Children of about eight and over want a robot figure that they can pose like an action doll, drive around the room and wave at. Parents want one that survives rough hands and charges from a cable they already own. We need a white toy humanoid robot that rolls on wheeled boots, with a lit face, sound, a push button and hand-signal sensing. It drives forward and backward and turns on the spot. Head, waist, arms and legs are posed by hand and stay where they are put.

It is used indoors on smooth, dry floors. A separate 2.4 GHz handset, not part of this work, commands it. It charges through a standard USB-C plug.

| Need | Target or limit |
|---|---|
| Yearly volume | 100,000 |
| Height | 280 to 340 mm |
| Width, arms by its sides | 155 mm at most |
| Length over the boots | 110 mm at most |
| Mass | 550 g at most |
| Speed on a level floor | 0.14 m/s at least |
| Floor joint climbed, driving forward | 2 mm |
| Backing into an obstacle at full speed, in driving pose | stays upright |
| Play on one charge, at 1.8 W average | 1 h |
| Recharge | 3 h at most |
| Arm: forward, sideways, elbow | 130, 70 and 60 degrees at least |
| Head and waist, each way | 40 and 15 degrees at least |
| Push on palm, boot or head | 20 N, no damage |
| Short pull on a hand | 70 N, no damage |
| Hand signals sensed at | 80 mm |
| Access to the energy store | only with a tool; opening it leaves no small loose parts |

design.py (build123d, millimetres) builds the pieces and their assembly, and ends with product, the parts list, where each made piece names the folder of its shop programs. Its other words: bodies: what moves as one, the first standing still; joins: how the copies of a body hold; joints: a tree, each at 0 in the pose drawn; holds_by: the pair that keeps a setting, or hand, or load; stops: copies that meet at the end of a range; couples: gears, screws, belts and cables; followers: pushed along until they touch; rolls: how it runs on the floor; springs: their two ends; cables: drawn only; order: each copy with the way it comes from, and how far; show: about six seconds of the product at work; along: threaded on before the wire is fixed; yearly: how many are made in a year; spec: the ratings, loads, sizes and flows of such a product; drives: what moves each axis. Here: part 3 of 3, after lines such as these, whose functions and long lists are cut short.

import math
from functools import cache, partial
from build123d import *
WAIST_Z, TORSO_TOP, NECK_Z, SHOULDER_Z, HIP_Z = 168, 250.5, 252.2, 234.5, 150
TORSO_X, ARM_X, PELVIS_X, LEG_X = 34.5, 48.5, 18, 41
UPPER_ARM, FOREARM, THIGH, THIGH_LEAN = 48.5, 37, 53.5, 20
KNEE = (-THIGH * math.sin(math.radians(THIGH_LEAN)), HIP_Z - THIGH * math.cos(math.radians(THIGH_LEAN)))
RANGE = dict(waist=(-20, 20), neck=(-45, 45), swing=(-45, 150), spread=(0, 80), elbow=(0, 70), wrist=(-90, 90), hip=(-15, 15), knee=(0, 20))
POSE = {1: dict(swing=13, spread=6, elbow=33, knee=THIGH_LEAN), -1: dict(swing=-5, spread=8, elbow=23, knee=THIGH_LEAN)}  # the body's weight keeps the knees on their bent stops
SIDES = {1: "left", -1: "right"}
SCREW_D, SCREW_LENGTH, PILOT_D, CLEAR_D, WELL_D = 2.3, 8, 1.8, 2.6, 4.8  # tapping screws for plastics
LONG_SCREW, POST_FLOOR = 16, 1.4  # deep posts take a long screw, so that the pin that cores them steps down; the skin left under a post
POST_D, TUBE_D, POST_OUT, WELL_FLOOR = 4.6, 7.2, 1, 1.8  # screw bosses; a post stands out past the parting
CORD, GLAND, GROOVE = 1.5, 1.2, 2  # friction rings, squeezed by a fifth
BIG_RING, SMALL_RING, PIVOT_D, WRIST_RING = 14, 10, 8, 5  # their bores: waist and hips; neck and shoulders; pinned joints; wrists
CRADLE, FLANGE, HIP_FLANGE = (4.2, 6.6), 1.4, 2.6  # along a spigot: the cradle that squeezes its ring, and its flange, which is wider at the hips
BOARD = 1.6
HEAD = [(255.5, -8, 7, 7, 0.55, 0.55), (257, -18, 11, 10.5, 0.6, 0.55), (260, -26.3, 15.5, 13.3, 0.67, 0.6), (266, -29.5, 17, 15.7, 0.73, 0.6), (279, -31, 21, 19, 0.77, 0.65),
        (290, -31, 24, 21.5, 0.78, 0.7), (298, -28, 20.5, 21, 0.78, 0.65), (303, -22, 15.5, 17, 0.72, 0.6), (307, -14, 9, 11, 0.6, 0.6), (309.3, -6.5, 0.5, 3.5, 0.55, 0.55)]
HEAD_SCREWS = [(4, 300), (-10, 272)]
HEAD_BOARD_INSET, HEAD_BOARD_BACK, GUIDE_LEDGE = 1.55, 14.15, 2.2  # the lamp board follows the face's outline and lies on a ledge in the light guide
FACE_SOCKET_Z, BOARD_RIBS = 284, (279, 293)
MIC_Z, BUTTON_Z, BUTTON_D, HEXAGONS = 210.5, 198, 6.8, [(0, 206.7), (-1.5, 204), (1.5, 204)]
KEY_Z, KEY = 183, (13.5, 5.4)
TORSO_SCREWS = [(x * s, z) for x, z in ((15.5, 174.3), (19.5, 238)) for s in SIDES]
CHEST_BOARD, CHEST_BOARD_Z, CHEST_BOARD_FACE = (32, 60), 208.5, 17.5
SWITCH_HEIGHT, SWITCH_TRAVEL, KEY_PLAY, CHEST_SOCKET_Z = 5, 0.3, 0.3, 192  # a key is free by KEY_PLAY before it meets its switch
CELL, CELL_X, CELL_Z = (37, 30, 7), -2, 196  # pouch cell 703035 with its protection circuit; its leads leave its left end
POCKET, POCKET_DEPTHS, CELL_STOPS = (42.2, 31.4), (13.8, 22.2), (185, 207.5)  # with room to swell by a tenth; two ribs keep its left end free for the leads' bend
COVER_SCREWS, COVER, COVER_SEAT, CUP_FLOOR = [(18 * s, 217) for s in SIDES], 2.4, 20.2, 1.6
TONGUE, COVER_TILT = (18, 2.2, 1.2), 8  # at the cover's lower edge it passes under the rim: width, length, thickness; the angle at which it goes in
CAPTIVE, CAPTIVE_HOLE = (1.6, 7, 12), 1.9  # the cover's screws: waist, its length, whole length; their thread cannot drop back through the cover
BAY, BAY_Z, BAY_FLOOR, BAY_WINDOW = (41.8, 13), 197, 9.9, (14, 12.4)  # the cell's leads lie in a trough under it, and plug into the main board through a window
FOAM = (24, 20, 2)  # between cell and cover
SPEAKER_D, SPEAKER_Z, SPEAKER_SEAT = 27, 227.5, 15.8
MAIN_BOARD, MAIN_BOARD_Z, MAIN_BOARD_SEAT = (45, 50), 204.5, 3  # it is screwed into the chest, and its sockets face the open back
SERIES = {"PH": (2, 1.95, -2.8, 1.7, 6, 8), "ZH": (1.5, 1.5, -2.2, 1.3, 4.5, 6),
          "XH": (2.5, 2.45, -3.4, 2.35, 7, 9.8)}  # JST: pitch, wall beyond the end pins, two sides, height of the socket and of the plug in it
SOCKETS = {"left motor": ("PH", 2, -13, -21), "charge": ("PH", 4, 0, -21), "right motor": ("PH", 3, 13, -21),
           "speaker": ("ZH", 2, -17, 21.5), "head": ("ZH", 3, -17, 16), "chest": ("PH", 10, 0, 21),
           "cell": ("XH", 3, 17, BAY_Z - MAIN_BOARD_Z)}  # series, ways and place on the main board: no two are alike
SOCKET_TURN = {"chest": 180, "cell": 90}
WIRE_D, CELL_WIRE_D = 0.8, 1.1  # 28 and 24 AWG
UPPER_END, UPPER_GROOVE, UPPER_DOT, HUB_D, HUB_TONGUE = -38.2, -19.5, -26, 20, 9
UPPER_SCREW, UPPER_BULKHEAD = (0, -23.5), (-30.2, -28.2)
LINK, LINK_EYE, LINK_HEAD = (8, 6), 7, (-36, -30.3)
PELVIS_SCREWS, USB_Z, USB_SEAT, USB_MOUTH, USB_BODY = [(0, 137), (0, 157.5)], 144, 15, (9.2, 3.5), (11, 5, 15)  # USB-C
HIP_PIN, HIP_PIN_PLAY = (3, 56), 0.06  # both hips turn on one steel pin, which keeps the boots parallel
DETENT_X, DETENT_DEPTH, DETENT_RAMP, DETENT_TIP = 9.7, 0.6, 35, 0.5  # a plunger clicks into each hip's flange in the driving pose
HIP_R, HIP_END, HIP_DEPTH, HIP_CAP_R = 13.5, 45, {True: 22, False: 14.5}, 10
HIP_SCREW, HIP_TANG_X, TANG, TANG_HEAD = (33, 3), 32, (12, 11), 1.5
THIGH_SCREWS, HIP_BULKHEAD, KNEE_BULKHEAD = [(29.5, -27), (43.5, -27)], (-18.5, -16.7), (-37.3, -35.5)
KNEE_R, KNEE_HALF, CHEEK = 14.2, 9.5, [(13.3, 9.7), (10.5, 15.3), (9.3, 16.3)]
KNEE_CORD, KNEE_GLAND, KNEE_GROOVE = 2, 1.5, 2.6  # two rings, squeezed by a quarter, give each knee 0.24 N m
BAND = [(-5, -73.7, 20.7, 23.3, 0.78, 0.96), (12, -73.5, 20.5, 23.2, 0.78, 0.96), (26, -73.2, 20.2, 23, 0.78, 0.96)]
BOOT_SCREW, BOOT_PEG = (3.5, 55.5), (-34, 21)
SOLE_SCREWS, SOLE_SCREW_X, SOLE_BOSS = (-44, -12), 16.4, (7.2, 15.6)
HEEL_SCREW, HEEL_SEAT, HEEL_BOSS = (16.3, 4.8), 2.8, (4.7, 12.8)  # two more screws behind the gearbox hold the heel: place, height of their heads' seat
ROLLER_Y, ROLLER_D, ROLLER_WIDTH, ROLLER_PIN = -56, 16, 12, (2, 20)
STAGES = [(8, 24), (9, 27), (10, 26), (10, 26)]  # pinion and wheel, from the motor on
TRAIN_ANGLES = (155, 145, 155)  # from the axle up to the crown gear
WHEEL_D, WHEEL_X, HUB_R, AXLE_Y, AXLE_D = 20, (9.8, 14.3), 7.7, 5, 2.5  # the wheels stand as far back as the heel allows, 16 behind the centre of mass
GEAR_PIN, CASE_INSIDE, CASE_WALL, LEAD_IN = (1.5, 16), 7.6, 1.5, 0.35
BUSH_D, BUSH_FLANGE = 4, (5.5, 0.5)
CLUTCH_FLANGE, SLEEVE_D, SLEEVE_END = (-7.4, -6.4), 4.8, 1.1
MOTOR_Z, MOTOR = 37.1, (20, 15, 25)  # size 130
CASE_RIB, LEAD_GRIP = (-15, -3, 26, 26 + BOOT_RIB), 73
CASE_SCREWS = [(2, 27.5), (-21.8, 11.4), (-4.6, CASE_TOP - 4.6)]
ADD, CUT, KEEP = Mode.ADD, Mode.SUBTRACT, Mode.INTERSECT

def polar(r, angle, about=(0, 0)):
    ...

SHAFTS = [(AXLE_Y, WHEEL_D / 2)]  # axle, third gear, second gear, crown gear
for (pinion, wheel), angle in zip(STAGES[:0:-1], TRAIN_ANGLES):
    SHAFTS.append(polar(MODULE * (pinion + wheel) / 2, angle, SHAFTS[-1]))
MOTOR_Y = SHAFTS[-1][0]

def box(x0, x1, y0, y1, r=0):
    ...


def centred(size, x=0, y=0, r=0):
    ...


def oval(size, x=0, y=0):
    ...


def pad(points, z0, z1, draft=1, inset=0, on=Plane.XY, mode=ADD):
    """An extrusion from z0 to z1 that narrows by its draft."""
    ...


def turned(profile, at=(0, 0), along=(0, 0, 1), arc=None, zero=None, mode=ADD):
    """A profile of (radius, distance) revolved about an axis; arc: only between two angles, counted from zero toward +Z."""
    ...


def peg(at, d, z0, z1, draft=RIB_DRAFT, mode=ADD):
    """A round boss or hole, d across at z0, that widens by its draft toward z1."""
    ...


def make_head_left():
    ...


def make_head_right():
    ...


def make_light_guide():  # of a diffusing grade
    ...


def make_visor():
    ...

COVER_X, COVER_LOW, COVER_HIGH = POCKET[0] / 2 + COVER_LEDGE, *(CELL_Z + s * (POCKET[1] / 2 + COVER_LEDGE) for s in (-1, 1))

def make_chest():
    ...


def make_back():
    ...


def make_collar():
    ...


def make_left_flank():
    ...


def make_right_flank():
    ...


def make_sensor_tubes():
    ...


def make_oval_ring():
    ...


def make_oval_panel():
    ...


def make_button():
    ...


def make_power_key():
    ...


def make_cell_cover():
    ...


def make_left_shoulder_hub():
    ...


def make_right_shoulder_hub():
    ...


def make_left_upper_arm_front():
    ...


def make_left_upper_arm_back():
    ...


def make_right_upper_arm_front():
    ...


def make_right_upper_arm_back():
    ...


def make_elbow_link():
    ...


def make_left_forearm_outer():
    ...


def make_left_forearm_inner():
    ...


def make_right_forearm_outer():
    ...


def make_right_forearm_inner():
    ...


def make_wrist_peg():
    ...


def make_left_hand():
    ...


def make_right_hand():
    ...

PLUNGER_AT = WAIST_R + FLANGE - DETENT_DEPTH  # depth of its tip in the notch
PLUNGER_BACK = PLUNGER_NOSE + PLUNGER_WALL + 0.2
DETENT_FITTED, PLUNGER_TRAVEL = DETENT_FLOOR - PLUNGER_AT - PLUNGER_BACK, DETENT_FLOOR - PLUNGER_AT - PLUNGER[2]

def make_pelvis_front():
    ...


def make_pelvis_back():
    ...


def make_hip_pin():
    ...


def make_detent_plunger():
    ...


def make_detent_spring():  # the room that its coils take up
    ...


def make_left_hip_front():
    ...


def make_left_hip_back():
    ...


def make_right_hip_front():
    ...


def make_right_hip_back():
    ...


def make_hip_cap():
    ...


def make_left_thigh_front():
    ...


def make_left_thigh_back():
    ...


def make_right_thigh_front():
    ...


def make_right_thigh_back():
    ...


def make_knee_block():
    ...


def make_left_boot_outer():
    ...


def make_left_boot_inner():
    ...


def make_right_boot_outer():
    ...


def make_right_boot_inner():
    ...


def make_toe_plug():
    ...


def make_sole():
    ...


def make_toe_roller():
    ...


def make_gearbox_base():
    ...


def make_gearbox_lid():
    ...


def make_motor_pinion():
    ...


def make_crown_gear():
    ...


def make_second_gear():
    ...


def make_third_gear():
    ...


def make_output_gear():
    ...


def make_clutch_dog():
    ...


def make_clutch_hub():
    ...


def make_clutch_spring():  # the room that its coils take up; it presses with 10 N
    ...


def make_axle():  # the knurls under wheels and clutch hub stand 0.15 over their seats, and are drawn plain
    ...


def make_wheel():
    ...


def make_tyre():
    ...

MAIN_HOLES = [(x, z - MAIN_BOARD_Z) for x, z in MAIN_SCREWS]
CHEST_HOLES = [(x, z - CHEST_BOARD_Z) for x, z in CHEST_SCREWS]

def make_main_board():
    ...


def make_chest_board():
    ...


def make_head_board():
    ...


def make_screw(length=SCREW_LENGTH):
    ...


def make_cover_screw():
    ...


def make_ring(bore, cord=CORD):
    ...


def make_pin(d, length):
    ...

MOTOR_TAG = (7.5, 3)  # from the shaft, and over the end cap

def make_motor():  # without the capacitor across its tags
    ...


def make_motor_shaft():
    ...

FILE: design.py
def make_bush():
    top, (flange, thickness) = CASE_INSIDE + CASE_WALL, BUSH_FLANGE
    with BuildPart() as bush:
        turned([(AXLE_D / 2 + 0.03, CASE_INSIDE), (BUSH_D / 2 - 0.2, CASE_INSIDE), (BUSH_D / 2, CASE_INSIDE + 0.2), (BUSH_D / 2, top), (flange / 2, top), (flange / 2, top + thickness),
                (AXLE_D / 2 + 0.03, top + thickness)])
    return bush.part


def make_speaker():
    r = SPEAKER_D / 2
    with BuildPart() as speaker:
        turned([(0, 0.6), (r - 1.2, 0.6), (r - 1.2, 0), (r, 0), (r, 2.2), (7, 3), (7, 5), (0, 5)])
    return speaker.part


def make_cell():
    with BuildPart() as cell:
        Box(*CELL, align=(Align.CENTER, Align.CENTER, Align.MIN))
        fillet(cell.edges(), 1.5)
    return cell.part


def make_foam_pad(size):
    with BuildPart() as foam:
        pad(centred(size[:2]), 0, size[2], 0)
    return foam.part


def make_usb_socket():
    with BuildPart() as socket:
        pad(centred(USB_BODY[:2], r=0.5), 0, USB_BODY[2], 0)
        pad(oval((8.9, 3.2)), 0, -2.2, 0)
        pad(oval((8.34, 2.56)), -3, 4, 0, mode=CUT)  # USB-C
        pad(centred((6.7, 0.7)), -0.5, 4.5, 0)
    return socket.part


def make_switch():
    with BuildPart() as switch:
        pad(centred((6, 6)), 0, 3.5, 0)
        peg((0, 0), 3.6, 2 - SWITCH_TRAVEL, 4, 0, CUT)
    return switch.part


def make_switch_plunger():
    with BuildPart() as plunger:
        peg((0, 0), 3.5, 2, SWITCH_HEIGHT, 0)
    return plunger.part


def plug_outline(series, pins):
    pitch, end, back, front = SERIES[series][:4]
    half = (pins - 1) * pitch / 2
    side = [(half + end - 0.55, back + 0.5), (half + end - 0.55, front - 0.5), (half - 0.4, front - 0.5), (half - 0.4, front)]
    return [*side, *[(-x, y) for x, y in reversed(side)]]


def make_socket(series, pins):  # JST PH, ZH or XH
    pitch, end, back, front, height, _ = SERIES[series]
    half = (pins - 1) * pitch / 2 + end
    with BuildPart() as socket:
        pad(box(-half, half, back, front), 0, height, 0)
        pad(plug_outline(series, pins), 1.5, height + 1, 0, mode=CUT)
    return socket.part


def make_plug(series, pins):  # JST PH, ZH or XH
    pitch, end, back, front, _, height = SERIES[series]
    half = (pins - 1) * pitch / 2 + end - 0.05
    with BuildPart() as plug:
        pad(plug_outline(series, pins), 1.5, height, 0, -0.02)
        pad(box(-half, half, back + 0.5, front), height - 1, height, 0)
    return plug.part


# ======== Places

FRONT, LEFT = Plane.XZ.location, Plane.YZ.location  # the parting planes, named by the way that their Z points
OVER = Rot(0, 180, 0)
SHOULDER = {s: Pos(s * ARM_X, 0, SHOULDER_Z) * Rot(-POSE[s]["swing"], 0, 0) for s in SIDES}
ARM = {s: SHOULDER[s] * Rot(0, -s * POSE[s]["spread"], 0) for s in SIDES}
ELBOW = {s: ARM[s] * Pos(0, 0, -UPPER_ARM) for s in SIDES}
FORE_AT = {s: ELBOW[s] * Rot(-POSE[s]["elbow"], 0, 0) for s in SIDES}
WRIST = {s: FORE_AT[s] * Pos(0, 0, -FOREARM) for s in SIDES}
HIP = Pos(0, 0, HIP_Z) * Rot(-THIGH_LEAN, 0, 0)
KNEE_AT = {s: HIP * Pos(s * LEG_X, 0, -THIGH) for s in SIDES}
BOOT = {s: Pos(s * LEG_X, 0, 0) * LEFT for s in SIDES}
MOTOR_AT = {s: Pos(s * LEG_X, MOTOR_Y, MOTOR_Z) * Rot(180, 0, 90) for s in SIDES}
MAIN_AT = FRONT * Pos(0, MAIN_BOARD_Z, MAIN_BOARD_SEAT) * OVER
CHEST_AT = FRONT * Pos(0, CHEST_BOARD_Z, CHEST_BOARD_FACE - BOARD)
HEAD_AT = FRONT * Pos(0, 0, HEAD_BOARD_BACK)
SOCKET_AT = {name: MAIN_AT * Pos(x, y, BOARD) * Rot(0, 0, SOCKET_TURN.get(name, 0)) for name, (_, _, x, y) in SOCKETS.items()}
SOCKET_AT |= {"face": HEAD_AT * Pos(0, FACE_SOCKET_Z) * Rot(180, 0, 0), "chest board": FRONT * Pos(0, CHEST_SOCKET_Z, CHEST_BOARD_FACE - BOARD) * Rot(180, 0, 0)}
KINDS = {name: row[:2] for name, row in SOCKETS.items()} | {"face": SOCKETS["head"][:2], "chest board": SOCKETS["chest"][:2]}
CELL_AT = FRONT * Pos(CELL_X, CELL_Z, -POCKET_DEPTHS[0]) * OVER
PLUNGERS = [FRONT * Pos(s * DETENT_X, HIP_Z, PLUNGER_AT) for s in SIDES]
SWITCH_AT = [FRONT * Pos(0, z, CHEST_BOARD_FACE) for z in (BUTTON_Z, KEY_Z)]
USB_AT = FRONT * Pos(0, USB_Z, -USB_SEAT)
SPEAKER_AT = FRONT * Pos(0, SPEAKER_Z, -SPEAKER_SEAT)
RING_AT = sum(CRADLE) / 2

PHASES = [0]  # each pinion stands with a gap toward a tooth of its wheel
for (pinion, wheel), angle in zip(STAGES[:0:-1], TRAIN_ANGLES):
    PHASES.append(angle + 180 + 180 / pinion - (PHASES[-1] - angle) * wheel / pinion)
PINION_PHASE = (180 - PHASES[-1] * STAGES[0][1]) / STAGES[0][0]
GEAR_AT = {s: [BOOT[s] * Pos(*at) * Rot(0, 0, phase) for at, phase in zip(SHAFTS, PHASES)] for s in SIDES}


def facing(way):
    return OVER if way < 0 else Location()


def screwed(frame, points, way=1, depth=POST_OUT + WELL_FLOOR):
    """Places of screws that point along way in the frame's Z, with their heads at depth before its plane."""
    return [frame * Pos(x, y, -way * depth) * facing(-way) for x, y in points]


def handed(points, s):
    return [(s * x, y) for x, y in points]


if __name__ == "__main__":
    screw, large_ring, small_ring, pivot_ring = make_screw(), make_ring(BIG_RING), make_ring(SMALL_RING), make_ring(PIVOT_D)
    wrist_peg, wrist_ring, knee_ring = make_wrist_peg(), make_ring(WRIST_RING), make_ring(PIVOT_D, KNEE_CORD)
    elbow_link, hip_cap, knee_block, sole, toe_roller = make_elbow_link(), make_hip_cap(), make_knee_block(), make_sole(), make_toe_roller()
    gearbox_base, gearbox_lid, gear_pin, roller_pin = make_gearbox_base(), make_gearbox_lid(), make_pin(*GEAR_PIN), make_pin(*ROLLER_PIN)
    bush, motor, motor_shaft, motor_pinion = make_bush(), make_motor(), make_motor_shaft(), make_motor_pinion()
    crown_gear, second_gear, third_gear, output_gear = make_crown_gear(), make_second_gear(), make_third_gear(), make_output_gear()
    clutch_dog, clutch_hub, clutch_spring, axle, wheel, tyre = make_clutch_dog(), make_clutch_hub(), make_clutch_spring(), make_axle(), make_wheel(), make_tyre()
    switch, switch_plunger = make_switch(), make_switch_plunger()
    long_screw, cover_screw, detent_plunger, detent_spring = make_screw(LONG_SCREW), make_cover_screw(), make_detent_plunger(), make_detent_spring()
    wide_socket, wide_plug, lamp_socket, lamp_plug = (make(*KINDS[lead]) for lead in ("chest", "head") for make in (make_socket, make_plug))
    assembly = Compound(children=[
        FRONT * make_pelvis_front(),  # Pelvis front-1
        FRONT * make_pelvis_back(),  # Pelvis back-1
        *[place * long_screw for place in screwed(FRONT, PELVIS_SCREWS)],  # Pelvis screw
        Pos(-HIP_PIN[1] / 2, 0, HIP_Z) * LEFT * make_hip_pin(),  # Hip pin-1
        *[place * detent_plunger for place in PLUNGERS],  # Detent plunger
        *[place * Pos(0, 0, PLUNGER_BACK) * detent_spring for place in PLUNGERS],  # Detent spring
        USB_AT * make_usb_socket(),  # USB socket-1
        Pos(0, 0, WAIST_Z + RING_AT) * large_ring,  # Waist ring-1
        FRONT * make_chest(),  # Chest-1
        FRONT * make_back(),  # Back-1
        *[place * long_screw for place in screwed(FRONT, TORSO_SCREWS)],  # Torso screw
        FRONT * make_collar(),  # Collar-1
        FRONT * make_left_flank(),  # Left flank-1
        FRONT * make_right_flank(),  # Right flank-1
        FRONT * make_sensor_tubes(),  # Sensor tubes-1
        FRONT * make_oval_ring(),  # Oval ring-1
        FRONT * make_oval_panel(),  # Oval panel-1
        FRONT * Pos(0, BUTTON_Z) * make_button(),  # Button-1
        FRONT * Pos(0, KEY_Z) * make_power_key(),  # Power key-1
        CHEST_AT * make_chest_board(),  # Chest board-1
        *[place * screw for place in screwed(CHEST_AT, CHEST_HOLES, 1, 0)],  # Chest board screw
        *[place * switch for place in SWITCH_AT],  # Switch
        *[place * switch_plunger for place in SWITCH_AT],  # Switch plunger
        MAIN_AT * make_main_board(),  # Main board-1
        *[place * long_screw for place in screwed(MAIN_AT, MAIN_HOLES, -1, BOARD)],  # Main board screw
        SOCKET_AT["left motor"] * make_socket(*KINDS["left motor"]),  # Left motor socket-1
        SOCKET_AT["left motor"] * make_plug(*KINDS["left motor"]),  # Left motor plug-1
        SOCKET_AT["right motor"] * make_socket(*KINDS["right motor"]),  # Right motor socket-1
        SOCKET_AT["right motor"] * make_plug(*KINDS["right motor"]),  # Right motor plug-1
        SOCKET_AT["charge"] * make_socket(*KINDS["charge"]),  # Charge socket-1
        SOCKET_AT["charge"] * make_plug(*KINDS["charge"]),  # Charge plug-1
        SOCKET_AT["speaker"] * make_socket(*KINDS["speaker"]),  # Speaker socket-1
        SOCKET_AT["speaker"] * make_plug(*KINDS["speaker"]),  # Speaker plug-1
        *[SOCKET_AT[end] * lamp_socket for end in ("head", "face")],  # Lamp socket
        *[SOCKET_AT[end] * lamp_plug for end in ("head", "face")],  # Lamp plug
        *[SOCKET_AT[end] * wide_socket for end in ("chest", "chest board")],  # Wide socket
        *[SOCKET_AT[end] * wide_plug for end in ("chest", "chest board")],  # Wide plug
        SOCKET_AT["cell"] * make_socket(*KINDS["cell"]),  # Cell socket-1
        SOCKET_AT["cell"] * make_plug(*KINDS["cell"]),  # Cell plug-1
        SPEAKER_AT * make_speaker(),  # Speaker-1
        CELL_AT * make_cell(),  # Cell-1
        FRONT * Pos(0, CELL_Z, -POCKET_DEPTHS[1]) * make_foam_pad(FOAM),  # Foam pad-1
        FRONT * make_cell_cover(),  # Cell cover-1
        *[place * cover_screw for place in screwed(FRONT, COVER_SCREWS, 1, COVER_SEAT + CUP_FLOOR)],  # Cover screw
        Pos(0, 0, NECK_Z + RING_AT) * small_ring,  # Neck ring-1
        LEFT * make_head_left(),  # Head left-1
        LEFT * make_head_right(),  # Head right-1
        *[place * screw for place in screwed(LEFT, HEAD_SCREWS)],  # Head screw
        LEFT * make_light_guide(),  # Light guide-1
        LEFT * make_visor(),  # Visor-1
        HEAD_AT * make_head_board(),  # Head board-1
        SHOULDER[1] * FRONT * make_left_shoulder_hub(),  # Left shoulder hub-1
        SHOULDER[-1] * FRONT * make_right_shoulder_hub(),  # Right shoulder hub-1
        *[Pos(s * (TORSO_X - RING_AT), 0, SHOULDER_Z) * LEFT * small_ring for s in SIDES],  # Shoulder ring
        *[SHOULDER[s] * FRONT * Pos(0, 0, (GROOVE - HUB_TONGUE) / 2) * pivot_ring for s in SIDES],  # Spread ring
        ARM[1] * FRONT * make_left_upper_arm_front(),  # Left upper arm front-1
        ARM[1] * FRONT * make_left_upper_arm_back(),  # Left upper arm back-1
        ARM[-1] * FRONT * make_right_upper_arm_front(),  # Right upper arm front-1
        ARM[-1] * FRONT * make_right_upper_arm_back(),  # Right upper arm back-1
        *[place * screw for s in SIDES for place in screwed(ARM[s] * FRONT, [(0, 0), UPPER_SCREW])],  # Upper arm screw
        *[ELBOW[s] * LEFT * facing(s) * elbow_link for s in SIDES],  # Elbow link
        *[ELBOW[s] * LEFT * Pos(0, 0, s * (GROOVE - LINK[1]) / 2) * pivot_ring for s in SIDES],  # Elbow ring
        FORE_AT[1] * LEFT * make_left_forearm_outer(),  # Left forearm outer-1
        FORE_AT[1] * LEFT * make_left_forearm_inner(),  # Left forearm inner-1
        FORE_AT[-1] * LEFT * make_right_forearm_outer(),  # Right forearm outer-1
        FORE_AT[-1] * LEFT * make_right_forearm_inner(),  # Right forearm inner-1
        *[place * screw for s in SIDES for place in screwed(FORE_AT[s] * LEFT, [(0, 0)], s)],  # Elbow screw
        *[WRIST[s] * LEFT * facing(s) * wrist_peg for s in SIDES],  # Wrist peg
        *[WRIST[s] * Pos(0, 0, RING_AT) * wrist_ring for s in SIDES],  # Wrist ring
        WRIST[1] * LEFT * make_left_hand(),  # Left hand-1
        WRIST[-1] * LEFT * make_right_hand(),  # Right hand-1
        HIP * FRONT * make_left_hip_front(),  # Left hip front-1
        HIP * FRONT * make_left_hip_back(),  # Left hip back-1
        HIP * FRONT * make_right_hip_front(),  # Right hip front-1
        HIP * FRONT * make_right_hip_back(),  # Right hip back-1
        *[place * long_screw for s in SIDES for place in screwed(HIP * FRONT, handed([HIP_SCREW], s))],  # Hip screw
        *[HIP * Pos(s * HIP_END, 0, 0) * LEFT * facing(s) * hip_cap for s in SIDES],  # Hip cap
        *[HIP * Pos(s * (PELVIS_X - RING_AT), 0, 0) * LEFT * large_ring for s in SIDES],  # Hip ring
        HIP * FRONT * make_left_thigh_front(),  # Left thigh front-1
        HIP * FRONT * make_left_thigh_back(),  # Left thigh back-1
        HIP * FRONT * make_right_thigh_front(),  # Right thigh front-1
        HIP * FRONT * make_right_thigh_back(),  # Right thigh back-1
        *[place * screw for s in SIDES for place in screwed(HIP * FRONT, handed(THIGH_SCREWS, s))],  # Thigh screw
        *[KNEE_AT[s] * LEFT * knee_block for s in SIDES],  # Knee block
        *[KNEE_AT[s] * LEFT * Pos(0, 0, t * (KNEE_HALF - KNEE_GROOVE / 2)) * knee_ring for s in SIDES for t in SIDES],  # Knee ring
        BOOT[1] * make_left_boot_outer(),  # Left boot outer-1
        BOOT[1] * make_left_boot_inner(),  # Left boot inner-1
        BOOT[-1] * make_right_boot_outer(),  # Right boot outer-1
        BOOT[-1] * make_right_boot_inner(),  # Right boot inner-1
        *[place * screw for s in SIDES for place in screwed(BOOT[s], [KNEE, BOOT_SCREW], s)],  # Boot screw
        BOOT[1] * make_toe_plug(),  # Toe plug-1
        *[BOOT[s] * sole for s in SIDES],  # Sole
        *[place * screw for s in SIDES for place in screwed(Pos(s * LEG_X, 0, SOLE_BOSS[0] - 0.05), [(t * SOLE_SCREW_X, y) for y in SOLE_SCREWS for t in SIDES], 1, WELL_FLOOR)],  # Sole screw
        *[place * screw for s in SIDES for place in screwed(Pos(s * LEG_X, 0, HEEL_SEAT), [(t * HEEL_SCREW[1], HEEL_SCREW[0]) for t in SIDES], 1, 0)],  # Heel screw
        *[BOOT[s] * Pos(ROLLER_Y, ROLLER_D / 2) * toe_roller for s in SIDES],  # Toe roller
        *[BOOT[s] * Pos(ROLLER_Y, ROLLER_D / 2, -ROLLER_PIN[1] / 2) * roller_pin for s in SIDES],  # Roller pin
        *[BOOT[s] * gearbox_base for s in SIDES],  # Gearbox base
        *[BOOT[s] * gearbox_lid for s in SIDES],  # Gearbox lid
        *[place * screw for s in SIDES for place in screwed(BOOT[s], CASE_SCREWS, -1, WELL_FLOOR)],  # Gearbox screw
        *[BOOT[s] * Pos(*at, -GEAR_PIN[1] / 2) * gear_pin for s in SIDES for at in SHAFTS[1:]],  # Gear pin
        *[GEAR_AT[s][0] * facing(t) * bush for s in SIDES for t in SIDES],  # Axle bush
        *[MOTOR_AT[s] * motor for s in SIDES],  # Motor
        *[MOTOR_AT[s] * motor_shaft for s in SIDES],  # Motor shaft
        *[MOTOR_AT[s] * Pos(0, 0, 4.9) * Rot(0, 0, PINION_PHASE) * motor_pinion for s in SIDES],  # Motor pinion
        *[GEAR_AT[s][3] * crown_gear for s in SIDES],  # Crown gear
        *[GEAR_AT[s][2] * second_gear for s in SIDES],  # Second gear
        *[GEAR_AT[s][1] * third_gear for s in SIDES],  # Third gear
        *[GEAR_AT[s][0] * output_gear for s in SIDES],  # Output gear
        *[GEAR_AT[s][0] * clutch_dog for s in SIDES],  # Clutch dog
        *[GEAR_AT[s][0] * clutch_hub for s in SIDES],  # Clutch hub
        *[GEAR_AT[s][0] * Pos(0, 0, CLUTCH_FLANGE[1]) * clutch_spring for s in SIDES],  # Clutch spring
        *[GEAR_AT[s][0] * axle for s in SIDES],  # Axle
        *[GEAR_AT[s][0] * facing(t) * wheel for s in SIDES for t in SIDES],  # Wheel
        *[GEAR_AT[s][0] * facing(t) * tyre for s in SIDES for t in SIDES],  # Tyre
    ])


# ======== The product

X, Y, Z = (1, 0, 0), (0, 1, 0), (0, 0, 1)
WHITE, BLACK, DARK, GREY = "#e9e7e2 plastic", "#1c1c20 plastic", "#333339 plastic", "#55575c plastic"
ACETAL = "acetal (POM)"
KEYS, KEY_TRAVEL = ("button", "power key"), KEY_PLAY + SWITCH_TRAVEL
CONNECTORS = {"Left motor": "left motor", "Right motor": "right motor", "Charge": "charge", "Speaker": "speaker", "Lamp": "head", "Wide": "chest", "Cell": "cell"}
MAIN_SOCKETS, MAIN_PLUGS = ([f"{name} {half}-1" for name in CONNECTORS] for half in ("socket", "plug"))
MOTOR_NAME = "brushed DC motor, size 130, 3 V 0.8 W, 9000 rpm, knurled shaft, with 100 nF suppression capacitor"


def point(frame, *at):
    return [round(v, 3) for v in (frame * Pos(*at or (0, 0, 0))).position]


def way(frame, direction, sign=1):
    return [round(sign * v, 5) for v in (frame * Pos(direction)).position - frame.position]


def made(material, finish, *names):
    return {name: {"folder": name.lower().replace(" ", "_"), "material": material, "finish": finish} for name in names}


def bought(what, *names, **more):
    return {name: {"bought": what, **more} for name in names}


def both(*names):
    return [f"{side.title()} {name}" for name in names for side in SIDES.values()]


def copies(name, count):
    return [f"{name}-{k + 1}" for k in range(count)]


def own(s, name, each=0):
    """One side's copy of a piece, or its copies where each side has several. A name in lower case is a handed piece."""
    if name.islower():
        return f"{SIDES[s].title()} {name}-1"
    return copies(name, 2 * each)[each * (s < 0):][:each] if each else f"{name}-{1 + (s < 0)}"


def owns(s, *names):
    return [own(s, name) for name in names]


def side_bodies(s):
    return {f"{SIDES[s]} {name}": pieces for name, pieces in {
        "shoulder": owns(s, "shoulder hub", "Shoulder ring", "Spread ring"),
        "upper arm": owns(s, "upper arm front", "upper arm back", "Elbow link", "Elbow ring") + own(s, "Upper arm screw", 2),
        "forearm": owns(s, "forearm outer", "forearm inner", "Elbow screw"),
        "hand": owns(s, "hand", "Wrist peg", "Wrist ring"),
        "thigh": owns(s, "hip front", "hip back", "Hip screw", "Hip cap", "Hip ring", "thigh front", "thigh back", "Knee block") + own(s, "Thigh screw", 2) + own(s, "Knee ring", 2),
        "boot": owns(s, "boot outer", "boot inner", "Sole", "Roller pin", "Gearbox base", "Gearbox lid", "Motor") + own(s, "Boot screw", 2) + own(s, "Sole screw", 4)
        + own(s, "Heel screw", 2) + own(s, "Gearbox screw", 3) + own(s, "Gear pin", 3) + own(s, "Axle bush", 2) + ["Toe plug-1"] * (s > 0),
        "detent": owns(s, "Detent plunger"),
        "roller": owns(s, "Toe roller"),
        "wheel": owns(s, "Axle", "Output gear", "Clutch dog", "Clutch hub", "Clutch spring") + own(s, "Wheel", 2) + own(s, "Tyre", 2),
        "third gear": owns(s, "Third gear"),
        "second gear": owns(s, "Second gear"),
        "crown gear": owns(s, "Crown gear"),
        "rotor": owns(s, "Motor shaft", "Motor pinion")}.items()}


def hinge(name, on, moves, at, axis, **more):
    return {"name": name, "type": "hinge", "on": on, "moves": moves, "at": at, "axis": axis, **more}


def travel(s, joint):
    return [end - POSE[s].get(joint, 0) for end in RANGE[joint]]


def side_joints(s):
    n = SIDES[s] + " "
    return [
        hinge(n + "swing", "torso", n + "shoulder", point(SHOULDER[s]), [-1, 0, 0], range=travel(s, "swing"), holds_by=[own(s, "Shoulder ring"), "Chest-1"], after={n + "spread": 15}),
        hinge(n + "spread", n + "shoulder", n + "upper arm", point(ARM[s]), way(SHOULDER[s], Y, -s), range=travel(s, "spread"), holds_by=owns(s, "Spread ring", "upper arm back"), after={n + "swing": 45}),
        hinge(n + "elbow", n + "upper arm", n + "forearm", point(ELBOW[s]), way(ARM[s], X, -1), range=travel(s, "elbow"), holds_by=owns(s, "Elbow ring", "forearm inner"), after={n + "spread": 15}),
        hinge(n + "wrist", n + "forearm", n + "hand", point(WRIST[s]), way(WRIST[s], Z, s), range=travel(s, "wrist"), holds_by=owns(s, "Wrist ring", "forearm outer"), after={n + "spread": 15}),
        hinge(n + "hip", "pelvis", n + "thigh", point(HIP, s * PELVIS_X, 0, 0), [-1, 0, 0], range=travel(s, "hip"), holds_by=[own(s, "Hip ring"), "Pelvis front-1"], lifted=True, after={n + "spread": 15}),
        {"name": n + "detent", "type": "slide", "on": "pelvis", "moves": n + "detent", "at": point(PLUNGERS[s < 0]), "axis": [0, -1, 0], "range": [0, round(PLUNGER_TRAVEL, 2)]},
        hinge(n + "knee", n + "thigh", n + "boot", point(KNEE_AT[s]), X, range=travel(s, "knee"), holds_by=[own(s, "Knee ring", 2)[s > 0], own(s, "boot inner")], lifted=True),
        hinge(n + "roller", n + "boot", n + "roller", point(BOOT[s], ROLLER_Y, ROLLER_D / 2), X),
        *[hinge(n + name, n + "boot", n + name, point(at), X) for name, at in zip(("wheel", "third gear", "second gear", "crown gear"), GEAR_AT[s])],
        hinge(n + "rotor", n + "boot", n + "rotor", point(MOTOR_AT[s]), Z)]


def side_stops(s):
    ends = {"swing": [[own(s, "shoulder hub"), "Back-1"]] * 2, "spread": [owns(s, "upper arm front", "shoulder hub")] * 2, "elbow": [owns(s, "forearm outer", "Elbow link")] * 2,
            "wrist": [owns(s, "Wrist peg", "forearm inner")] * 2, "hip": [[own(s, "hip back"), "Pelvis back-1"], [own(s, "hip front"), "Pelvis front-1"]], "knee": [owns(s, "boot outer", "Knee block")] * 2}
    return [{"joint": f"{SIDES[s]} {joint}", "at": at, "between": pair} for joint, pairs in ends.items() for at, pair in zip(travel(s, joint), pairs)]


def side_couples(s):
    joints, gears = ("wheel", "third gear", "second gear", "crown gear", "rotor"), owns(s, "Output gear", "Third gear", "Second gear", "Crown gear", "Motor pinion")
    return [{"follows": f"{SIDES[s]} {joints[k + 1]}", "drive": f"{SIDES[s]} {joints[k]}", "ratio": (1 if k == 3 else -1) * wheel / pinion, "between": [gears[k + 1], gears[k]]}
            for k, (pinion, wheel) in enumerate(reversed(STAGES))]


def put(what, direction=None, distance=30, **more):
    return {"put": [what] if isinstance(what, str) else what, **({"from": direction, "travel": distance} if direction else {}), **more}


def group(name, *steps):
    return {"group": name, "steps": list(steps)}


def leg_steps(s):
    n, inward, behind, minus_x = SIDES[s] + " ", [-s, 0, 0], way(HIP, Y), [-1, 0, 0]
    wheels, tyres, bushes, knee_rings = (own(s, name, 2) for name in ("Wheel", "Tyre", "Axle bush", "Knee ring"))
    return [
        # Gears, pins and clutch are greased as they go in
        group(n + "axle", put(own(s, "Axle")), *[put(name, minus_x) for name in owns(s, "Output gear", "Clutch dog", "Clutch spring", "Clutch hub")]),
        group(n + "motor", put(owns(s, "Motor", "Motor shaft")), put(own(s, "Motor pinion"), [0, 0, -1], 10)),
        group(n + "lid", put(own(s, "Gearbox lid")), put(bushes[0], X, 5)),
        group(n + "drive", put(own(s, "Gearbox base")), put(bushes[1], minus_x, 5), put(own(s, "Gear pin", 3), X, 20), put(own(s, "Crown gear"), X, 20), put(own(s, "Second gear"), X, 20), put(f"@{n}axle", X),
              put(own(s, "Third gear"), X, 20), put(f"@{n}motor", X, 20), put(f"@{n}lid", X, 20), put(own(s, "Gearbox screw", 3), X, 20),
              put(wheels[0], X, 10), put(tyres[0], X, 10), put(wheels[1], minus_x, 10), put(tyres[1], minus_x, 10)),
        group(n + "knee", put(own(s, "Knee block")), put(knee_rings[0], X, 5), put(knee_rings[1], minus_x, 5)),
        group(n + "boot", put(own(s, "boot outer")), put(f"@{n}drive", inward, 40), put(own(s, "Roller pin"), inward), put(own(s, "Toe roller"), inward), put(f"@{n}knee", inward),
              put(own(s, "boot inner"), inward, 40), put(own(s, "Boot screw", 2), inward), put(own(s, "Sole"), [0, 0, -1], 15), put(own(s, "Sole screw", 4) + own(s, "Heel screw", 2), [0, 0, -1], 15),
              *[put("Toe plug-1", [0, -1, 0], 8)] * (s > 0)),
        # The motor's lead is laid into the open thigh and hip before their backs go on, and the hip's ring is threaded over its free plug
        group(n + "leg", put(own(s, "thigh front")), put(f"@{n}boot", behind, 60), put(own(s, "hip front"), behind, 45), *[put(name, behind) for name in owns(s, "Hip cap", "hip back", "Hip screw")],
              put(own(s, "thigh back"), behind, 40), put(own(s, "Thigh screw", 2), behind), put(own(s, "Hip ring"), inward, 12))]


def arm_steps(s):
    n, inward, behind = SIDES[s] + " ", way(ARM[s], X, -s), way(ARM[s], Y)
    return [
        group(n + "link", put(own(s, "Elbow link")), put(own(s, "Elbow ring"), inward, 5)),
        group(n + "hand", put(own(s, "Wrist peg")), put(own(s, "hand"), in_place="poured"), put(own(s, "Wrist ring"), way(WRIST[s], Z), 10)),
        group(n + "forearm", put(own(s, "forearm outer")), put(f"@{n}link", inward, 20), put(f"@{n}hand", inward), put(own(s, "forearm inner"), inward), put(own(s, "Elbow screw"), inward, 20)),
        group(n + "hub", put(own(s, "shoulder hub")), put(own(s, "Spread ring"), behind, 5), put(own(s, "Shoulder ring"), [-s, 0, 0], 10)),
        group(n + "arm", put(own(s, "upper arm front")), put(f"@{n}hub", behind), put(f"@{n}forearm", behind, 40), put(own(s, "upper arm back"), behind), put(own(s, "Upper arm screw", 2), behind, 20))]


def wire(finish, *points, d=WIRE_D):
    """A lead through (body, place) or (body, place, direction); without a direction it runs on toward the next place."""
    places = [Vector(p[1]) for p in points]
    runs = [(b - a).normalized() for a, b in zip(places, places[1:])]
    ways = [(a + b).normalized() for a, b in zip(runs[:1] + runs, runs + runs[-1:])]
    return {"d": d, "finish": finish, "through": [[p[0], list(p[1]), list(p[2]) if p[2:] else [round(v, 3) for v in w]] for p, w in zip(points, ways)]}


def from_plug(name, t, body="torso"):
    """Where a wire leaves its plug: t runs from 1 at the first way to -1 at the last."""
    series, pins = KINDS[name]
    pitch, *_, height = SERIES[series]
    return body, point(SOCKET_AT[name], -t * (pins - 1) * pitch / 2, 0, height), way(SOCKET_AT[name], Z)


def motor_lead(s, t):
    thigh, boot, down, lane = SIDES[s] + " thigh", SIDES[s] + " boot", (0, 0, -1), s * t * 0.6
    return [from_plug(SIDES[s] + " motor", t), ("torso", (s * (13 + lane), 9.3, 186.2), Z), ("torso", (s * (12.3 + lane), 6.3, 189.2), (-s * 0.3, -1, 0.3)),
            ("torso", (s * (9.6 + lane), 3.2, 190.5 + lane), (-s, -0.2, 0)), ("torso", (s * (7 + lane), 3.2, 186), down),
            ("torso", (s * (5 + lane), 2.4, 180)), ("torso", (s * (3.1 + lane), 1.5, 175.5), down), ("pelvis", (s * (3.1 + lane), -1, 165), down),
            ("pelvis", (s * (5.2 + lane), -2.6, 157), down), ("pelvis", (s * (4.6 + lane), -3 + lane, 150.5), down),
            *[(thigh, point(HIP, s * x, lane, -3.3), (s, 0, 0)) for x in (8.2, 20)], (thigh, point(HIP, s * 26, lane, -7.4), way(HIP, (s * 0.9, 0, -0.4))),
            (thigh, point(HIP, s * (HIP_TANG_X + lane), lane, -12), way(HIP, Z, -1)), (thigh, point(HIP, s * (HIP_TANG_X + 1.5 + lane), 0, -20)), (thigh, point(HIP, s * (37 + lane), 0, -27)),
            (thigh, point(KNEE_AT[s], s * (lane - 3.5), 0, 17), way(HIP, Z, -1)), (thigh, point(KNEE_AT[s], s * (lane - 3.5), *polar(9.6, 55))),
            (thigh, point(KNEE_AT[s], s * (lane - 3.5), *polar(9, 10))), (thigh, point(KNEE_AT[s], s * (lane - 3.5), *polar(9.5, -35))), (thigh, point(KNEE_AT[s], s * (lane - 3.5), *polar(14, -60))),
            (boot, (s * LEG_X, MOTOR_Y + 3 * t, LEAD_GRIP + 0.7), (0, t * 0.5, -1)), (boot, (s * LEG_X, MOTOR_Y + 3.7 * t, LEAD_GRIP - 0.7), (0, t * 0.5, -1)),
            (boot, point(MOTOR_AT[s], -t * MOTOR_TAG[0], 0, -MOTOR[2] - MOTOR_TAG[1]), down)]


def leads(t):
    """The plus lead (t = 1) or the minus lead (t = -1) of the motors, the charge socket, the speaker and the face."""
    down, ahead = (0, 0, -1), (0, -1, 0)
    return [
        *[motor_lead(s, t) for s in SIDES],
        [from_plug("charge", t), ("torso", (2.4 * t, 10, 180.5), down), ("torso", (1.2 * t, 6, 177.6), (0, -1, -0.3)), ("torso", (t, 2.5, 174), down), ("pelvis", (t * 1.4, -3.5, 165), down),
         ("pelvis", (t * 3.4, -4.8, 157), down), ("pelvis", (t * 3, -5, 148), down), ("pelvis", point(USB_AT, t * 3, 0, USB_BODY[2]), Y)],
        # The speaker's lead has a loop of 80 mm, so that the back lies beside the open torso while it is plugged
        [from_plug("speaker", t), ("torso", (20 + t, 7.5, 225.5), (0.6, 0, -1)), ("torso", (24 + t, 6.5, 216), down), ("torso", (20, 5.5, 211.5 - t), (-1, 0, 0)), ("torso", (8, 3, 214 - t), (-1, 0, 0.1)),
         ("torso", (-10, 3, 214 - t), (-1, 0, 0)), ("torso", (-16 - t, 4.5, 220), Z), ("torso", (-13, 9, 226 + 1.5 * t), (0.5, 1, 0.3)), ("torso", point(SPEAKER_AT, -10.5, 2.5 * t, 2.6), Y)],
        # The face's lead draws up through the neck, so that it is plugged before the face slides into the head
        [from_plug("head", t), ("torso", (14.5 + t, 8.5, 221), (-1, 0, 0.6)), ("torso", (12.4 + t / 2, 5, 228), Z), ("torso", (9 + t, 4, 237)), ("torso", (-9, 3, 239.5 + t / 2), (-0.5, -1, 0)),
         ("torso", (-4, -2, 242 + t / 2), (1, 0, 0.4)), ("torso", (-t * 0.6, 0, 247), Z), ("torso", (-t * 0.6, 0, NECK_Z + 5.5), Z),
         ("head", (1 - t * 0.6, -3.6, 261.4), (0, -1, 0.1)), ("head", (1.6 - t * 0.6, -13.2, 268), Z), ("head", (1.6 - t * 0.6, -13.2, 274), Z), ("head", (-t, -8, 277.5), (0, 1, 0.4)),
         ("head", (-t * 1.5, -5, 281), Z), (*from_plug("face", t, "head")[:2], ahead)]]

def cell_lead(t):
    """Plus (t = 1), thermistor (0) or minus (-1): 48 mm from the plug on the main board, along the trough under the cell, and round into the cell's end."""
    plug, end, middle, trough = from_plug("cell", t), CELL_X + CELL[0] / 2, POCKET_DEPTHS[0] + CELL[2] / 2, BAY_FLOOR + 0.7
    x, _, z = plug[1]
    return [plug, ("torso", (x + 3.6, 12.2, z), X), ("torso", (end, trough, z), X), ("torso", (end + (middle - trough) / 2, (middle + trough) / 2, z), Y), ("torso", (end, middle, z), (-1, 0, 0))]


def ribbon(pin):
    """From the main board over its upper edge, and down between the boards to the chest board."""
    start, end = (from_plug(name, 1 - 2 * pin / (KINDS["chest"][1] - 1)) for name in ("chest", "chest board"))
    x = start[1][0]
    return [start, ("torso", (x, 9.5, 228.5), Z), ("torso", (x, 1, 233), (0, -1, 0)), ("torso", (x, -7.5, 226), (0, 0, -1)), ("torso", (x, -11, 210), (0, 0, -1)),
            ("torso", (x, -5, 195.5), (0, 0, -1)), ("torso", end[1], (0, -1, 0))]


product = {
    "name": "Toy humanoid robot on wheeled boots",
    "yearly": 100000,
    "pieces": {
        **made("ABS", WHITE, "Chest", "Back", "Cell cover", "Oval panel", "Button", "Power key", "Pelvis front", "Pelvis back", "Gearbox base", "Gearbox lid", "Wheel",
               *both("upper arm front", "upper arm back", "forearm outer", "forearm inner", "thigh front", "thigh back", "boot outer", "boot inner")),
        **made("ABS", BLACK, "Head left", "Head right", "Collar", *both("flank")),
        **made("ABS", DARK, "Sensor tubes", "Hip cap", "Sole", *both("hip front", "hip back")),
        **made("ABS", GREY, "Knee block", "Toe plug"),
        **made("PC", "#101216 plastic", "Visor"),
        **made("PC", "#62ecf5 plastic", "Light guide"),
        **made("PC", "#8b8f9c plastic", "Oval ring"),
        **made(ACETAL, BLACK, "Wrist peg", *both("shoulder hub")),
        **made(ACETAL, GREY, "Elbow link", "Toe roller"),
        **made(ACETAL, "white plastic", "Motor pinion", "Crown gear", "Second gear", "Third gear", "Output gear", "Clutch hub", "Detent plunger"),
        **made("PA6", "white plastic", "Clutch dog"),
        **made("TPE", DARK, "Tyre", *both("hand")),
        **made("cold-heading steel C10C", "nickel", "Axle"),
        **made("spring steel", "steel", "Clutch spring", "Detent spring"),
        **made("spring steel", "zinc steel", "Hip pin"),
        **made("FR4", "green", "Main board", "Chest board"),
        **made("FR4", "white", "Head board"),
        **bought(f"TAPPING {SCREW_D}x{SCREW_LENGTH}", *[f"{place} screw" for place in ("Chest board", "Head", "Upper arm", "Elbow", "Thigh", "Boot", "Sole", "Heel", "Gearbox")]),
        **bought(f"TAPPING {SCREW_D}x{LONG_SCREW}", "Pelvis screw", "Torso screw", "Main board screw", "Hip screw"),
        **bought(f"captive tapping screw for plastics {SCREW_D} x {CAPTIVE[2]}, waisted shank", "Cover screw", material="steel", finish="zinc steel", grams=0.4,
                 threads=[{"male": True, "d": SCREW_D, "pitch": -1, "from": [0, 0, -CAPTIVE[1]], "to": [0, 0, -CAPTIVE[2]]}]),
        **bought(f"ORING {BIG_RING}x{CORD}", "Waist ring", "Hip ring"),
        **bought(f"ORING {SMALL_RING}x{CORD}", "Neck ring", "Shoulder ring"),
        **bought(f"ORING {PIVOT_D}x{CORD}", "Spread ring", "Elbow ring"),
        **bought(f"ORING {PIVOT_D}x{KNEE_CORD}", "Knee ring"),
        **bought(f"ORING {WRIST_RING}x{CORD}", "Wrist ring"),
        **bought("flanged bush, sintered bronze, 2.5 x 4 x 2", "Axle bush", material="sintered bronze", finish="bronze", grams=0.12),
        **bought("ISO2338 {}x{}".format(*GEAR_PIN), "Gear pin"),
        **bought("ISO2338 {}x{}".format(*ROLLER_PIN), "Roller pin"),
        **bought(MOTOR_NAME, "Motor", material="steel", finish="zinc steel", grams=16),
        **bought(MOTOR_NAME, "Motor shaft", material="steel", finish="steel", grams=0.9),
        **bought("lithium polymer cell 703035, 3.7 V 0.6 Ah, 5C (3 A), with protection circuit and 10k thermistor on a third lead", "Cell", finish="aluminium", grams=14),
        **bought("self-adhesive foam pad {} x {} x {}".format(*FOAM), "Foam pad", material="foam", finish="black rubber", grams=0.1),
        **bought("speaker 27 mm, 8 ohm 0.5 W", "Speaker", finish="zinc steel", grams=6),
        **bought("USB-C charging socket with leads and 5k1 resistors, 5 V 1 A", "USB socket", finish="black plastic", grams=1.5),
        **bought("tactile switch 6 x 6 x 5, 1.6 N, with return spring", "Switch", "Switch plunger", finish="black plastic", grams=0.15),
        **{f"{name} {half}": {"bought": f"JST {series} {half}, {pins} ways, {dict(ZH=1, PH=2, XH=3)[series]} A", "material": "PA6", "finish": "white plastic", "grams": round(0.05 * pins, 2)}
           for name, lead in CONNECTORS.items() for series, pins in [KINDS[lead]] for half in ("socket", "plug")}},
    "bodies": {
        "pelvis": ["Pelvis front-1", "Pelvis back-1", *copies("Pelvis screw", 2), *copies("Detent spring", 2), "Hip pin-1", "USB socket-1", "Waist ring-1"],
        "torso": ["Chest-1", "Back-1", "Collar-1", "Left flank-1", "Right flank-1", "Sensor tubes-1", "Oval ring-1", "Oval panel-1", "Chest board-1", "Main board-1", "Speaker-1", "Cell-1",
                  "Foam pad-1", "Cell cover-1", "Neck ring-1", *copies("Torso screw", 4), *copies("Chest board screw", 4), *copies("Main board screw", 2), *copies("Cover screw", 2),
                  *copies("Switch", 2), *MAIN_SOCKETS, *MAIN_PLUGS, "Wide socket-2", "Wide plug-2"],
        "head": ["Head left-1", "Head right-1", *copies("Head screw", 2), "Light guide-1", "Visor-1", "Head board-1", "Lamp socket-2", "Lamp plug-2"],
        "button": ["Button-1"], "button switch": ["Switch plunger-1"],
        "power key": ["Power key-1"], "power key switch": ["Switch plunger-2"],
        **side_bodies(1), **side_bodies(-1)},
    "joins": [
        ["Visor-1", "Light guide-1", "glue"], ["Speaker-1", "Back-1", "glue"], ["Foam pad-1", "Cell cover-1", "glue"], ["Toe plug-1", "Left boot inner-1", "glue"],
        *[[name, "Chest board-1", "solder"] for name in ("Switch-1", "Switch-2", "Wide socket-2")],
        ["Lamp socket-2", "Head board-1", "solder"], *[[name, "Main board-1", "solder"] for name in MAIN_SOCKETS],
        *[[plug, plug.replace("plug", "socket"), "press"] for plug in (*MAIN_PLUGS, "Wide plug-2", "Lamp plug-2")],
        *[[*owns(s, *pair), "press"] for s in SIDES for pair in (("Motor pinion", "Motor shaft"), ("Clutch hub", "Axle"))],
        *[[*owns(s, "forearm outer", "forearm inner"), "glue"] for s in SIDES], *[[*owns(s, "hand", "Wrist peg"), "overmould"] for s in SIDES],
        *[[wheel, own(s, "Axle"), "press"] for s in SIDES for wheel in own(s, "Wheel", 2)],
        *[[*pair, "press"] for s in SIDES for pair in zip(own(s, "Axle bush", 2), owns(s, "Gearbox lid", "Gearbox base"))],
        *[[*pair, "press"] for pair in zip(copies("Tyre", 4), copies("Wheel", 4))]],
    "joints": [
        hinge("waist", "pelvis", "torso", [0, 0, WAIST_Z], Z, range=RANGE["waist"], holds_by=["Waist ring-1", "Chest-1"], after={"left spread": 15, "right spread": 15}),
        hinge("neck", "torso", "head", [0, 0, NECK_Z], Z, range=RANGE["neck"], holds_by=["Neck ring-1", "Head left-1"]),
        # A finger pushes each key in, and its switch's spring returns it
        *[{"name": name, "type": "slide", "on": "torso", "moves": name, "at": point(at), "axis": Y, "range": [0, KEY_TRAVEL], "holds_by": "hand"} for name, at in zip(KEYS, SWITCH_AT)],
        *[{"name": f"{name} switch", "type": "slide", "on": "torso", "moves": f"{name} switch", "at": point(at), "axis": Y, "range": [0, SWITCH_TRAVEL]} for name, at in zip(KEYS, SWITCH_AT)],
        *side_joints(1), *side_joints(-1)],
    "stops": [
        *[{"joint": "waist", "at": at, "between": pair} for at, pair in zip(RANGE["waist"], (["Back-1", "Pelvis back-1"], ["Chest-1", "Pelvis front-1"]))],
        *[{"joint": "neck", "at": at, "between": ["Head right-1", half]} for at, half in zip(RANGE["neck"], ("Back-1", "Chest-1"))],
        {"joint": "button", "at": 0, "between": ["Button-1", "Oval panel-1"]}, {"joint": "button", "at": KEY_TRAVEL, "between": ["Button-1", "Switch plunger-1"]},
        {"joint": "power key", "at": 0, "between": ["Power key-1", "Chest-1"]}, {"joint": "power key", "at": KEY_TRAVEL, "between": ["Power key-1", "Switch plunger-2"]},
        *side_stops(1), *side_stops(-1)],
    "followers": [*[{"joint": f"{name} switch", "between": [plunger, f"{name.capitalize()}-1"], "toward": -1} for name, plunger in zip(KEYS, copies("Switch plunger", 2))],
                  *[{"joint": f"{side} detent", "between": owns(s, "Detent plunger", "hip front"), "toward": -1} for s, side in SIDES.items()]],
    "springs": [{"copy": own(s, "Detent spring"), "from": [f"{side} detent", point(at, 0, 0, PLUNGER_BACK)], "to": ["pelvis", point(at, 0, 0, PLUNGER_BACK + DETENT_FITTED)]}
                for (s, side), at in zip(SIDES.items(), PLUNGERS)],
    "couples": side_couples(1) + side_couples(-1),
    "drives": [{"joint": f"{side} wheel", "by": owns(s, "Motor", "Motor shaft"), "rated": 0.035, "peak": 0.06, "speed": 900} for s, side in SIDES.items()],
    "rolls": {"along": [0, -1, 0], "wheels": [pair for s, side in SIDES.items() for pair in ([f"{side} wheel", *own(s, "Tyre", 2)], [f"{side} roller", own(s, "Toe roller")])]},
    # Rails: USB, 5 V 0.3 A, from the socket in the pelvis through the waist to the charger, which reads the cell's thermistor and charges between 5 and 45 C. Logic, 3 V 0.05 A, from the regulator.
    # Cell, 3.7 V 3 A, through its protection circuit, 24 AWG leads, a 3 A socket on the main board and a 2 A resettable fuse, to both bridges, the amplifier and the lamps: 0.5 A running, 2.2 A with both wheels held.
    # Each motor, 0.2 A on a level floor and 0.6 A at the rated torque: one bridge of the DRV8411, limited to 0.9 A, by two leads through waist, hip, thigh and knee.
    # The controller reads each bridge's shunt on an input of its own, and the bridges' fault output. It stops both motors when either has drawn over 0.65 A for 0.2 s; a clutch begins to lift at 0.77 A.
    # It sets the bridges' duty from the cell's voltage, so that the motors never get more than their 3 V.
    # Speaker: the amplifier, two leads. Face lamps: a low-side transistor, two leads through the neck. Handset: the 2.4 GHz receiver and its antenna on the main board.
    # Infrared emitters and receiver for gestures, microphone, button, power key and chest lamps: the controller, by the ten-way lead to the chest board.
    # The controller reads the cell's voltage and the charger's state, and shows them on the lamps.
    # The power key puts bridges, amplifier, receivers and microphone to sleep; a USB plug holds the bridges asleep. There are no brakes, encoders or fans.
    "cables": [*[wire(finish, *lead) for t, finish in ((1, "red plastic"), (-1, "black plastic")) for lead in leads(t)],
               *[wire(finish, *cell_lead(t), d=CELL_WIRE_D) for t, finish in ((1, "red plastic"), (0, "yellow plastic"), (-1, "black plastic"))],
               *[wire("grey plastic", *ribbon(pin)) for pin in range(KINDS["chest"][1])]],
    "order": [
        *leg_steps(1), *leg_steps(-1), *arm_steps(1), *arm_steps(-1),
        group("chest board", put("Chest board-1"), *[put([f"Switch-{k}", f"Switch plunger-{k}"], [0, -1, 0], 10) for k in (1, 2)], put("Wide socket-2", Y, 10)),
        group("main board", put("Main board-1"), put(MAIN_SOCKETS, Y, 10)),
        group("chest", put("Chest-1"), *[put(f"{name}-1", Y, 40) for name in ("Sensor tubes", "Oval ring", "Oval panel", "Button", "Power key")], put("@chest board", Y, 40),
              put(copies("Chest board screw", 4), Y), put("Wide plug-2", Y, 10), put("@main board", Y), put(copies("Main board screw", 2), Y, 20), put(["Wide plug-1", "Lamp plug-1"], Y, 10)),
        group("back", put("Back-1"), put("Speaker-1", [0, -1, 0])),
        group("cover", put("Cell cover-1"), put("Foam pad-1", [0, -1, 0], 5)),
        group("pelvis back", put("Pelvis back-1"), put("USB socket-1", [0, -1, 0], 25)),
        # The robot is built face down. The waist's ring is threaded over the three free plugs that leave the pelvis
        group("legs", put("@left leg"), put("Hip pin-1", [-1, 0, 0], 25), put("@right leg", [-1, 0, 0], 25)),
        put("Pelvis front-1"), put(copies("Detent spring", 2), Y), put(copies("Detent plunger", 2), Y), put("@legs", Y, 45), put("@pelvis back", Y, 45),
        put(copies("Pelvis screw", 2), Y), put("Waist ring-1", Z, 10),
        put("@chest", [0, -1, 0], 50), put(["Left motor plug-1", "Right motor plug-1", "Charge plug-1"], Y, 10),
        put("Left flank-1", Y, 40), put("Right flank-1", Y, 40), put("@left arm", Y, 30), put("@right arm", Y, 30),
        # The face's lead lies in the neck with its upper plug free
        put("Speaker plug-1", Y, 10), put("@back", Y, 50), put(copies("Torso screw", 4), Y),
        # The cell is plugged in through the window while it lies beside its pocket. The cover goes in tongue first, and swings shut
        put("Cell plug-1", Y, 25), put("Cell-1", Y, 15),
        put("@cover", turn={"at": [0, POCKET_DEPTHS[1] + TONGUE[2], COVER_LOW], "axis": X, "angle": -COVER_TILT}, path=[[0, *polar(TONGUE[1] + 0.6, 90 - COVER_TILT)], [0, 10, 0]]),
        put(copies("Cover screw", 2), Y, 15),
        # Collar and ring are threaded over the face's free plug, which then goes into the lamp board
        put("Collar-1", Z), put("Neck ring-1", Z, 10), put("Head left-1", X, 45),
        group("head board", put("Head board-1"), put("Lamp socket-2", Y, 10)),
        group("face", put("Light guide-1"), put("Visor-1", [0, -1, 0], 15), put("@head board", Y, 10), put("Lamp plug-2", Y, 10)),
        put("@face", [-1, 0, 0], 30), put("Head right-1", [-1, 0, 0], 45), put(copies("Head screw", 2), [-1, 0, 0])],
    # Only the wheels are driven: key, neck, waist, arms and legs are moved by hand
    "show": [
        {"move": {"power key": KEY_TRAVEL}, "seconds": 0.2}, {"move": {"power key": 0}, "light": True, "seconds": 0.2},
        {"move": {"roll": 220, "left spread": 15, "right spread": 15}, "seconds": 1.3},
        {"move": {"left swing": 120, "left elbow": 35, "left wrist": 60, "right spread": 65, "right elbow": 40, "right wrist": -60, "neck": 35, "waist": 18}, "seconds": 1.3},
        {"move": {"left swing": 0, "left spread": 65, "left wrist": -60, "right swing": 130, "right spread": 15, "right wrist": 60, "neck": -35, "waist": -18}, "seconds": 1.3},
        {"move": {"left hip": -8, "left knee": -12, "right hip": -8, "right knee": -12, "neck": 0, "waist": 0, "right swing": 0, "left spread": 15, "left wrist": 0, "right wrist": 0}, "seconds": 1},
        {"move": {"left hip": 0, "left knee": 0, "right hip": 0, "right knee": 0, "left elbow": 0, "right elbow": 0, "roll": 0}, "seconds": 1.3}],
    "spec": {"size": [None, None, 310], "grams": 450, "volts": 3.7, "watts": 1.8, "run_hours": 1,
             "loads": [{"on": "Left hand-1", "newtons": 20, "way": way(WRIST[1], Y), "at": point(WRIST[1], 0, -11, -12)},
                       {"on": "Left hand-1", "newtons": 70, "way": way(WRIST[1], Z, -1), "at": point(WRIST[1], 4.5, 0, -12)},
                       {"on": "Left boot outer-1", "newtons": 20, "way": [0, -1, 0], "at": point(BOOT[1], BAND[1][2], BAND[1][0], 5)},
                       {"on": "Left boot inner-1", "newtons": 20, "way": [1, 0, 0], "at": point(BOOT[1], KNEE[0] - 8, BAND[1][0], -BAND[1][3])},
                       {"on": "Head left-1", "newtons": 20, "way": [-1, 0, 0], "at": [HEAD[6][3], -8, HEAD[6][0]]}]},
}
